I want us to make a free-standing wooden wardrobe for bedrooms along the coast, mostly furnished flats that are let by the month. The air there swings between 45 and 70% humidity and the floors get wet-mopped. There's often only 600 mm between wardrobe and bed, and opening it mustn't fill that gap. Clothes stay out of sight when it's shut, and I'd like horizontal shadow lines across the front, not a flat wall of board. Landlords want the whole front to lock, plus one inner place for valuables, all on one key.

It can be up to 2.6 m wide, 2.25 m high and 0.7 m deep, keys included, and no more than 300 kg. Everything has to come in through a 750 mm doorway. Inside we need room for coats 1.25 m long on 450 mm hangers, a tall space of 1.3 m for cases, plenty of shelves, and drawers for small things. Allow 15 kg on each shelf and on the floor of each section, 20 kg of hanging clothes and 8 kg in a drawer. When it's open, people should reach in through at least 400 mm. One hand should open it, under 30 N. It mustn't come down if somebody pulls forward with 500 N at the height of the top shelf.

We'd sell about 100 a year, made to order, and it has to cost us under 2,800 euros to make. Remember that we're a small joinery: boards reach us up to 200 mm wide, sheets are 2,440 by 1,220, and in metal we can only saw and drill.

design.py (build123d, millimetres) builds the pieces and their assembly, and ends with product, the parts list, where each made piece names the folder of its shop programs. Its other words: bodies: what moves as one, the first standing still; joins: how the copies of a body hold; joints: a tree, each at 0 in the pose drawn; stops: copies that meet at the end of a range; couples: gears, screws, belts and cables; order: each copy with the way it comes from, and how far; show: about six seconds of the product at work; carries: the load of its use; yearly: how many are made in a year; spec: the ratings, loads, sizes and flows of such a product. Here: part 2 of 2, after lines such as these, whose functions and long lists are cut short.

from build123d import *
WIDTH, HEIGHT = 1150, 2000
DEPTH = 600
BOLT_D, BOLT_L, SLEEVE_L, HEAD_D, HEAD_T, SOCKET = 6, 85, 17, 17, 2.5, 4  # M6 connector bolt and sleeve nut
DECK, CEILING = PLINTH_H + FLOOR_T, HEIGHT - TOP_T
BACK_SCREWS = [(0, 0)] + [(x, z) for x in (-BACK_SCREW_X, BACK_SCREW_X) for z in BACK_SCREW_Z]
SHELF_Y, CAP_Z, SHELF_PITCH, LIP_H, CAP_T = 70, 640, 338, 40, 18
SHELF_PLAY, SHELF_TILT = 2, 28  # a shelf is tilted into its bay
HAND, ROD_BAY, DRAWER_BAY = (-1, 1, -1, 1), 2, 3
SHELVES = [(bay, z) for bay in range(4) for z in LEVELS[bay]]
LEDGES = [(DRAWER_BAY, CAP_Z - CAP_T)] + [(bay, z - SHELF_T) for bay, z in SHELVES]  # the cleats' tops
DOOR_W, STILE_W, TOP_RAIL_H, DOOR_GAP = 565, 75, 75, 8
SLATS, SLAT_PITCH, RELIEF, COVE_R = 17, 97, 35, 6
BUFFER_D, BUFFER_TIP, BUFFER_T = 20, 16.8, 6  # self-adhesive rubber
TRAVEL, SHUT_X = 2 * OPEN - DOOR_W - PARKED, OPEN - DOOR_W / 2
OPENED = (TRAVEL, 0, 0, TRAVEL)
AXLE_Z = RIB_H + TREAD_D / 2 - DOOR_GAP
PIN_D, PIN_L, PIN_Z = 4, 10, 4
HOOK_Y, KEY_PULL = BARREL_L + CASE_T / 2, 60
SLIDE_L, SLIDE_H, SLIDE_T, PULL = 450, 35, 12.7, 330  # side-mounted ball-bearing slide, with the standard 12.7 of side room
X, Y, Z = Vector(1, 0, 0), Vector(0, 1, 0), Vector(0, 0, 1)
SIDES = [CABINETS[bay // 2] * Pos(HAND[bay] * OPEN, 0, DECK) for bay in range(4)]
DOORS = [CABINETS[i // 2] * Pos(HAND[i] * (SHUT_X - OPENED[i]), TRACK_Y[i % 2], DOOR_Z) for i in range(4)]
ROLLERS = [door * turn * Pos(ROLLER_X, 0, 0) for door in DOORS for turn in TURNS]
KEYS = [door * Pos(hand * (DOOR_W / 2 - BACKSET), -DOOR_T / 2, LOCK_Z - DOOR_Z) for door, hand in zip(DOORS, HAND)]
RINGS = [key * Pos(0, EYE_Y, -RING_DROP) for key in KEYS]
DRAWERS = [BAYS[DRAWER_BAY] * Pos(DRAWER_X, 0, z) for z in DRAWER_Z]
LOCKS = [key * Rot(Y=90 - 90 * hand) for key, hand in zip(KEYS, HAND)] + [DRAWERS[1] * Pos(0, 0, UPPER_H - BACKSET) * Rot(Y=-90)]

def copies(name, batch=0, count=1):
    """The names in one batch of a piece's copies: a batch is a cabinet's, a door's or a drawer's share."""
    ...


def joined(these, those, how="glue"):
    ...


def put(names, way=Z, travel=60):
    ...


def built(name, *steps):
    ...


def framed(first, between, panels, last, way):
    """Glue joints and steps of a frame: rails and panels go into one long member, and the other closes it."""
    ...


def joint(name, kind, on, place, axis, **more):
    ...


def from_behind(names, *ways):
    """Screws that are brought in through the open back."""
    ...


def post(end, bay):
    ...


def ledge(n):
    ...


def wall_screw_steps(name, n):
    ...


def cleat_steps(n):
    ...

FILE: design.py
def shelf_steps(n):
    """Shelf 0 is the drawers' cap, which is glued down; the others lie on their cleats."""
    bay, z = LEDGES[n]
    board, lip = (copies("Shelf board", n - 1), copies("Shelf lip", n - 1)) if n else (["Cap board-1"], ["Cap rail-1"])
    joins.extend(joined(board, lip) + (joined(board, ledge(n), "rests") if n else joined(board + lip, ledge(n))))
    tilt = {"at": SIDES[bay].position + (HAND[bay] * 5, 0, z + CAP_T - DECK), "axis": HAND[bay] * Y, "angle": SHELF_TILT}
    return [built(f"shelf {n}", put(board), put(lip, -Y)),
            {"put": [f"@shelf {n}"], "turn": tilt, "path": [(-HAND[bay] * 30, 0, 25), -DEPTH * Y]}]

def lock_steps(i, unit, body):
    screws, rosette = copies("Lock screw", i, 2), copies("Rosette", i)
    joins.extend(joined(rosette, unit[:1], "press"))
    bodies[body] += unit[:1] + screws + rosette
    return [put(unit, Y), put(screws, Y), put(rosette, -Y)]


def runner_steps(i):
    """The slides are parted at their release levers; the outer channels go on the runners."""
    left, right = copies("Left runner", i), copies("Right runner", i)
    joins.extend(joined(left, DIVIDERS[1]) + joined(right, post("Front", DRAWER_BAY) + post("Rear", DRAWER_BAY)))
    steps = []
    for k, runner, way in ((2 * i, left, X), (2 * i + 1, right, -X)):
        fitted = built(f"runner {k}", put(runner), put(copies("Outer slide", k), way), put(copies("Slide screw", k, 3), way))
        steps += [fitted, put([f"@runner {k}"], Z, HEIGHT)]
    return steps + wall_screw_steps("Runner screw", i)


def drawer_steps(i, name):
    """A drawer opens when both right-hand doors stand to the left."""
    front, sides, bottom = [f"{name} front-1"], copies(f"{name} side", 0, 2), copies("Drawer bottom", i)
    ends, screws = [f"{name} inner front-1", f"{name} back-1"], copies("Front screw", i, 4)
    slides, levers, slide_screws = copies("Inner slide", i, 2), copies("Slide lever", i, 2), copies("Slide screw", i + 2, 6)
    name = name.lower()
    joins.extend(joined(sides, ends) + joined(bottom, sides + ends))
    bodies[name] = front + sides + ends + bottom + screws + slides + levers + slide_screws
    joint(name, "slide", "case", DRAWERS[i], -Y, range=[0, PULL])
    stops.extend({"joint": name, "at": end, "between": [piece, *copies("Outer slide", 2 * i)]} for end, piece in ((0, slides[0]), (PULL, levers[0])))
    lock = lock_steps(4, ["Drawer lock case-1", "Drawer lock plug-1"], name) if i else []
    box = built(f"box {i}", put(bottom), put(ends[:1], -Y), put(ends[1:], Y), put(sides[:1], X), put(sides[1:], -X),
                put(slides[:1] + levers[:1], -X), put(slide_screws[:3], -X), put(slides[1:] + levers[1:], X), put(slide_screws[3:], X))
    return [box, built(name, put(front), *lock, put([f"@box {i}"], Y), put(screws, Y)), put([f"@{name}"], -Y, DEPTH)]

def door_steps(i):
    """Doors 1 and 3 run in front and shut to the left; a door's slide counts the way it opens."""
    n, way, partner = i + 1, -HAND[i] * X, i - HAND[i]
    door, lock, key, ring = (f"{word} {n}" for word in ("door", "lock", "key", "ring"))
    stile, meeting = copies("Left lock stile" if HAND[i] < 0 else "Right lock stile", i // 2), copies("Meeting stile", i)
    rails, slats = copies("Door bottom rail", i) + copies("Door top rail", i), copies("Slat", i, SLATS)
    housings, wheels, screws = copies("Roller housing", i, 2), copies("Roller wheel", i, 2), copies("Roller screw", i, 4)
    unit, spare = [f"Door lock case-{n}", f"Door lock plug-{n}"], [f"Key ring-{n}", f"Key-{n + 4}"]
    stop, stop_screws, buffer = copies("Door stop", i // 2), copies("Stop screw", i // 2, 2), copies("Buffer", i // 2)
    joins.extend(joined(stile + meeting, rails + slats) + [[*spare, "linked"]])
    bodies.update({door: stile + meeting + rails + slats + housings + screws, lock: unit[1:], key: [f"Key-{n}"], ring: spare})
    joint(door, "slide", "case", DOORS[i], way, range=[-OPENED[i], TRAVEL - OPENED[i]], after={f"door {partner + 1}": -OPENED[partner]})
    joint(lock, "hinge", door, KEYS[i], Y, range=[0, 90], after={f"door {j + 1}": -OPENED[j] for j in (i, partner) if OPENED[j]})
    joint(key, "slide", lock, KEYS[i], -Y, range=[0, KEY_PULL], comes_out=True)
    joint(ring, "hinge", key, RINGS[i], -Y, slack=True)
    stops.extend([{"joint": door, "at": -OPENED[i], "between": stile + post("Front", i)},
                  {"joint": door, "at": TRAVEL - OPENED[i], "between": buffer + copies("Meeting stile", max(i, partner))}])
    for wheel, roller in zip(wheels, ROLLERS[2 * i:]):
        bodies[wheel.lower()] = [wheel]
        joint(wheel.lower(), "hinge", door, roller * Pos(0, 0, AXLE_Z), Y)
        couples.append({"follows": wheel.lower(), "drive": door, "friction": True, "between": [wheel, f"Track-{n}"]})
    steps = [put(stile), put(rails, way), *(put([slat], way, DOOR_W) for slat in slats), put(meeting, way),
             *(put(list(roller), -Z) for roller in zip(housings, wheels)), put(screws, -Z), *lock_steps(i, unit, door)]
    if i < partner:
        joins.extend(joined(stop, stile + buffer))
        bodies[door] += stop + stop_screws + buffer
        steps += [put(stop, Y), put(stop_screws, Y), put(buffer, X)]
    # The doors stand on their ribs before the top goes on. Later, with its wheels wound in, a door lifts out with 4.5 to spare
    return [built(door, *steps), {"put": [f"@{door}"], "path": [2 * PIN_L * (-way if OPENED[i] else way), HEIGHT * Z]}]


def deck_steps(c, k, deck):
    """The frame of a floor (k = 0) or top (k = 1), and its dowels into posts and divider."""
    front, back = copies(f"{deck} front rail", c), copies(f"{deck} back rail", c)
    left, right = (post("Front", bay) + post("Rear", bay) for bay in (2 * c, 2 * c + 1))
    uprights = left + copies("Divider lipping", c) + DIVIDERS[c] + right
    for dowel, upright, rail in zip(copies("Dowel", 2 * c + k, 6), uprights, (front + back) * 3):
        joins.extend(joined([dowel], [upright, rail]))
    return framed(front, copies(f"{deck} end rail", c, 2), copies("Deck panel", 2 * c + k), back, Y)


def base_steps(c):
    boards, bearers, blocks = copies("Plinth board", c, 2), copies("Plinth bearer", c, 3), copies("Corner block", c, 4)
    joins.extend(joined(boards, bearers))
    for k, corner in enumerate(blocks):
        joins.extend(joined([corner], [boards[k % 2], bearers[k // 2]]))
    return [built(f"plinth {c}", put(boards[:1]), put(bearers, Y), put(boards[1:], Y), put(blocks)),
            built(f"base {c}", *deck_steps(c, 0, "Floor"), put([f"@plinth {c}"], -Z), put(copies("Plinth screw", c, 4), -Z)),
            put([f"@base {c}"], Z, 200), put(copies("Track", c, 2)), put(copies("Track screw", c, 8)), put(copies("Dowel", 2 * c, 6))]


def side_steps(bay):
    inward = -HAND[bay] * X
    side = framed(post("Front", bay), copies("Side rail", bay, 2), copies("Side panel", bay), post("Rear", bay), Y)
    return [built(f"side {bay}", *side, put(copies("Strike", bay), inward), put(copies("Strike screw", bay, 2), inward)),
            put([f"@side {bay}"], Z, HEIGHT), from_behind(copies("Rail screw", 2 * bay, 2), Z, inward)]


def cabinet_steps(c):
    left, right = bays = 2 * c, 2 * c + 1
    joins.extend(joined(DIVIDERS[c], copies("Divider lipping", c)))
    steps = base_steps(c) + side_steps(left) + side_steps(right)
    steps += [built(f"divider {c}", put(DIVIDERS[c]), put(copies("Divider lipping", c), -Y)), put([f"@divider {c}"], Z, HEIGHT)]
    if DRAWER_BAY in bays:
        steps += runner_steps(0) + runner_steps(1) + cleat_steps(0) + [put(["Wide filler-1", "Filler-1"], Z, HEIGHT)] + shelf_steps(0)
    for n, (bay, z) in enumerate(SHELVES, 1):
        steps += cleat_steps(n) + shelf_steps(n) if bay in bays else []
    steps += [step for i in sorted(bays, key=OPENED.__getitem__) for step in door_steps(i)]
    steps += [put(copies("Dowel", 2 * c + 1, 6)), built(f"top {c}", *deck_steps(c, 1, "Top")), put([f"@top {c}"])]
    return steps + [from_behind(copies("Rail screw", 2 * bay + 1, 2), -Z, -HAND[bay] * X) for bay in bays]


def back_steps(c):
    rails = copies("Back rail", c, 2) + copies("Back middle rail", c)
    back = framed(copies("Back stile", 2 * c), rails, copies("Back panel", c, 2), copies("Back stile", 2 * c + 1), -X)
    return [built(f"back {c}", *back), put([f"@back {c}"], Y), put(copies("Back screw", c, len(BACK_SCREWS)), Y)]


def key_steps(n):
    """Keys 1 to 4 go into the doors alone; then each one's split ring is wound on, with a spare (5 to 8)."""
    return [put([f"Key-{n}"], -Y, 100), put([f"Key-{n + 4}"], -Y, 100), {"put": [f"Key ring-{n}"], "in_place": "threaded"}]


DIVIDERS = ["Left divider-1"], ["Right divider-1"]
bodies, joints, stops, couples = {"case": [], "drawer lock": ["Drawer lock plug-1"]}, [], [], []
joins = joined(["Wide filler-1"], ["Divider lipping-2"]) + joined(["Filler-1"], post("Front", DRAWER_BAY))
order = cabinet_steps(0) + cabinet_steps(1) + [from_behind(copies("Sleeve nut", 0, 4), X), from_behind(copies("Connector bolt", 0, 4), -X)]
order += back_steps(0) + back_steps(1) + drawer_steps(0, "Lower drawer") + drawer_steps(1, "Upper drawer")
order += [step for n in range(1, 5) for step in key_steps(n)] + [put(copies("Anti-tip bracket", 0, 2)), put(copies("Bracket screw", 0, 4))]
joint("drawer lock", "hinge", "upper drawer", LOCKS[4], Y, range=[0, 90])

TEAK = ["Plinth board", "Plinth bearer", "Corner block", *(f"{deck} {rail} rail" for deck in ("Floor", "Top") for rail in ("front", "back", "end")),
        *(f"{end} post {side}" for end in ("Front", "Rear") for side in "ABCD"), "Side rail", "Back stile", "Back rail", "Back middle rail",
        "Divider lipping", "Shelf lip", "Cap rail", "Cleat", "Rod bearer", "Left lock stile", "Right lock stile", "Meeting stile", "Door top rail",
        "Door bottom rail", "Slat", *(f"{drawer} drawer {part}" for drawer in ("Lower", "Upper") for part in ("front", "side", "back", "inner front")),
        "Door stop", "Left runner", "Right runner", "Wide filler", "Filler"]
PLYWOOD = ["Deck panel", "Side panel", "Back panel", "Left divider", "Right divider", "Shelf board", "Cap board", "Drawer bottom"]
MADE = {**dict.fromkeys(TEAK, ("teak", "teak")), **dict.fromkeys(PLYWOOD, ("plywood", "teak")),
        "Track": ("aluminium 6063-T6", "aluminium"), "Hanging rod": ("stainless steel 304", "stainless steel")}
SCREWS = {"Plinth": "4x50", "Rail": "4x50", "Back": "4x40", "Cleat": "4x40", "Runner": "4x55", "Stop": "4x50", "Front": "4x35", "Bracket": "4x35",
          "Track": "3x20", "Roller": "3x20", "Lock": "3x20", "Strike": "3x20", "Slide": "3.5x13"}
DOOR_LOCK, DRAWER_LOCK = "sliding door hook lock, 19 mm cylinder", "drawer lock, 19 mm cylinder"
ROLLER = "height-adjustable mortise door roller 32 mm, 25 kg a pair"
SLIDE = "ball-bearing drawer slide 450 x 35 x 12.7, 330 travel, with hold-in catch and release lever, 35 kg a pair"
BOUGHT = {"Door lock case": (DOOR_LOCK, "zinc", "chrome"), "Door lock plug": (DOOR_LOCK, "zinc", "chrome"),
          "Drawer lock case": (DRAWER_LOCK, "zinc", "chrome"), "Drawer lock plug": (DRAWER_LOCK, "zinc", "chrome"),
          "Rosette": ("push-on lock rosette 19 mm", "brass", "chrome"), "Strike": ("hook lock strike plate 100 x 16", "steel", "chrome"),
          "Key": ("furniture lock key", "brass", "nickel"),  # all five locks are keyed alike, so a door's key works the drawer
          "Key ring": ("split key ring 19 mm", "steel", "nickel"), "Dowel": ("fluted beech dowel 8 x 35", "beech", "beech"),
          "Roller housing": (ROLLER, "steel", "zinc steel"), "Roller wheel": (ROLLER, "PA6", "white plastic"),
          "Outer slide": (SLIDE, "steel", "zinc steel"), "Inner slide": (SLIDE, "steel", "zinc steel"), "Slide lever": (SLIDE, "acetal (POM)", "black plastic"),
          "Anti-tip bracket": ("anti-tip wall angle bracket 40 x 40 x 40 x 2.5", "steel", "zinc steel"),
          "Connector bolt": ("furniture connector bolt M6 x 85", "steel", "nickel"), "Sleeve nut": ("furniture sleeve nut M6 x 17", "steel", "nickel")}
pieces = {name: {"folder": name.lower().replace(" ", "_"), "material": material, "finish": finish} for name, (material, finish) in MADE.items()}
pieces |= {f"{use} screw": {"bought": f"WOOD {size}"} for use, size in SCREWS.items()} | {"Buffer": {"bought": f"FOOT {BUFFER_D}x{BUFFER_T}"}}
pieces |= {name: {"bought": sold_as, "material": material, "finish": finish} for name, (sold_as, material, finish) in BOUGHT.items()}
pieces["Slide lever"]["flexible"] = True
pieces["Connector bolt"]["threads"] = [{"male": True, "d": BOLT_D, "pitch": 1, "from": [0, 0, -BOLT_L / 2], "to": [0, 0, -BOLT_L]}]
pieces["Sleeve nut"]["threads"] = [{"male": False, "d": BOLT_D, "pitch": 1, "from": [0, 0, -1], "to": [0, 0, -SLEEVE_L]}]
RATINGS = (copies("Shelf board", 0, len(SHELVES)) + ["Cap board-1"], 200), (["Hanging rod-1"], 250), (copies("Drawer bottom", 0, 2), 100)

product = {
    "name": "Teak wardrobe with four sliding slatted doors",
    "yearly": 100,
    "pieces": pieces, "bodies": bodies, "joins": joins, "joints": joints, "stops": stops, "couples": couples, "order": order,
    "carries": [{"on": [name], "newtons": newtons} for names, newtons in RATINGS for name in names],
    "show": [{"move": {"door 1": -OPENED[0], "door 4": -OPENED[3]}, "seconds": 1.1},
             {"move": dict.fromkeys(("lock 1", "ring 1", "lock 4", "ring 4"), 90), "seconds": 0.5},
             {"move": dict.fromkeys(("lock 1", "ring 1", "lock 4", "ring 4"), 0), "seconds": 0.5},
             {"move": {"door 1": 0, "door 4": 0}, "seconds": 1.1},
             {"move": {"upper drawer": PULL / 2, "lower drawer": PULL}, "seconds": 1.4},
             {"move": {"upper drawer": 0, "lower drawer": 0}, "seconds": 1.4}],
    "spec": {"size": [2 * WIDTH, DEPTH, HEIGHT],
             "work": [{"drive": "door 1", "by": "hand", "out": "door 1", "travel": TRAVEL},
                      *({"drive": name, "by": "hand", "out": name, "travel": PULL} for name in ("lower drawer", "upper drawer"))]},
}
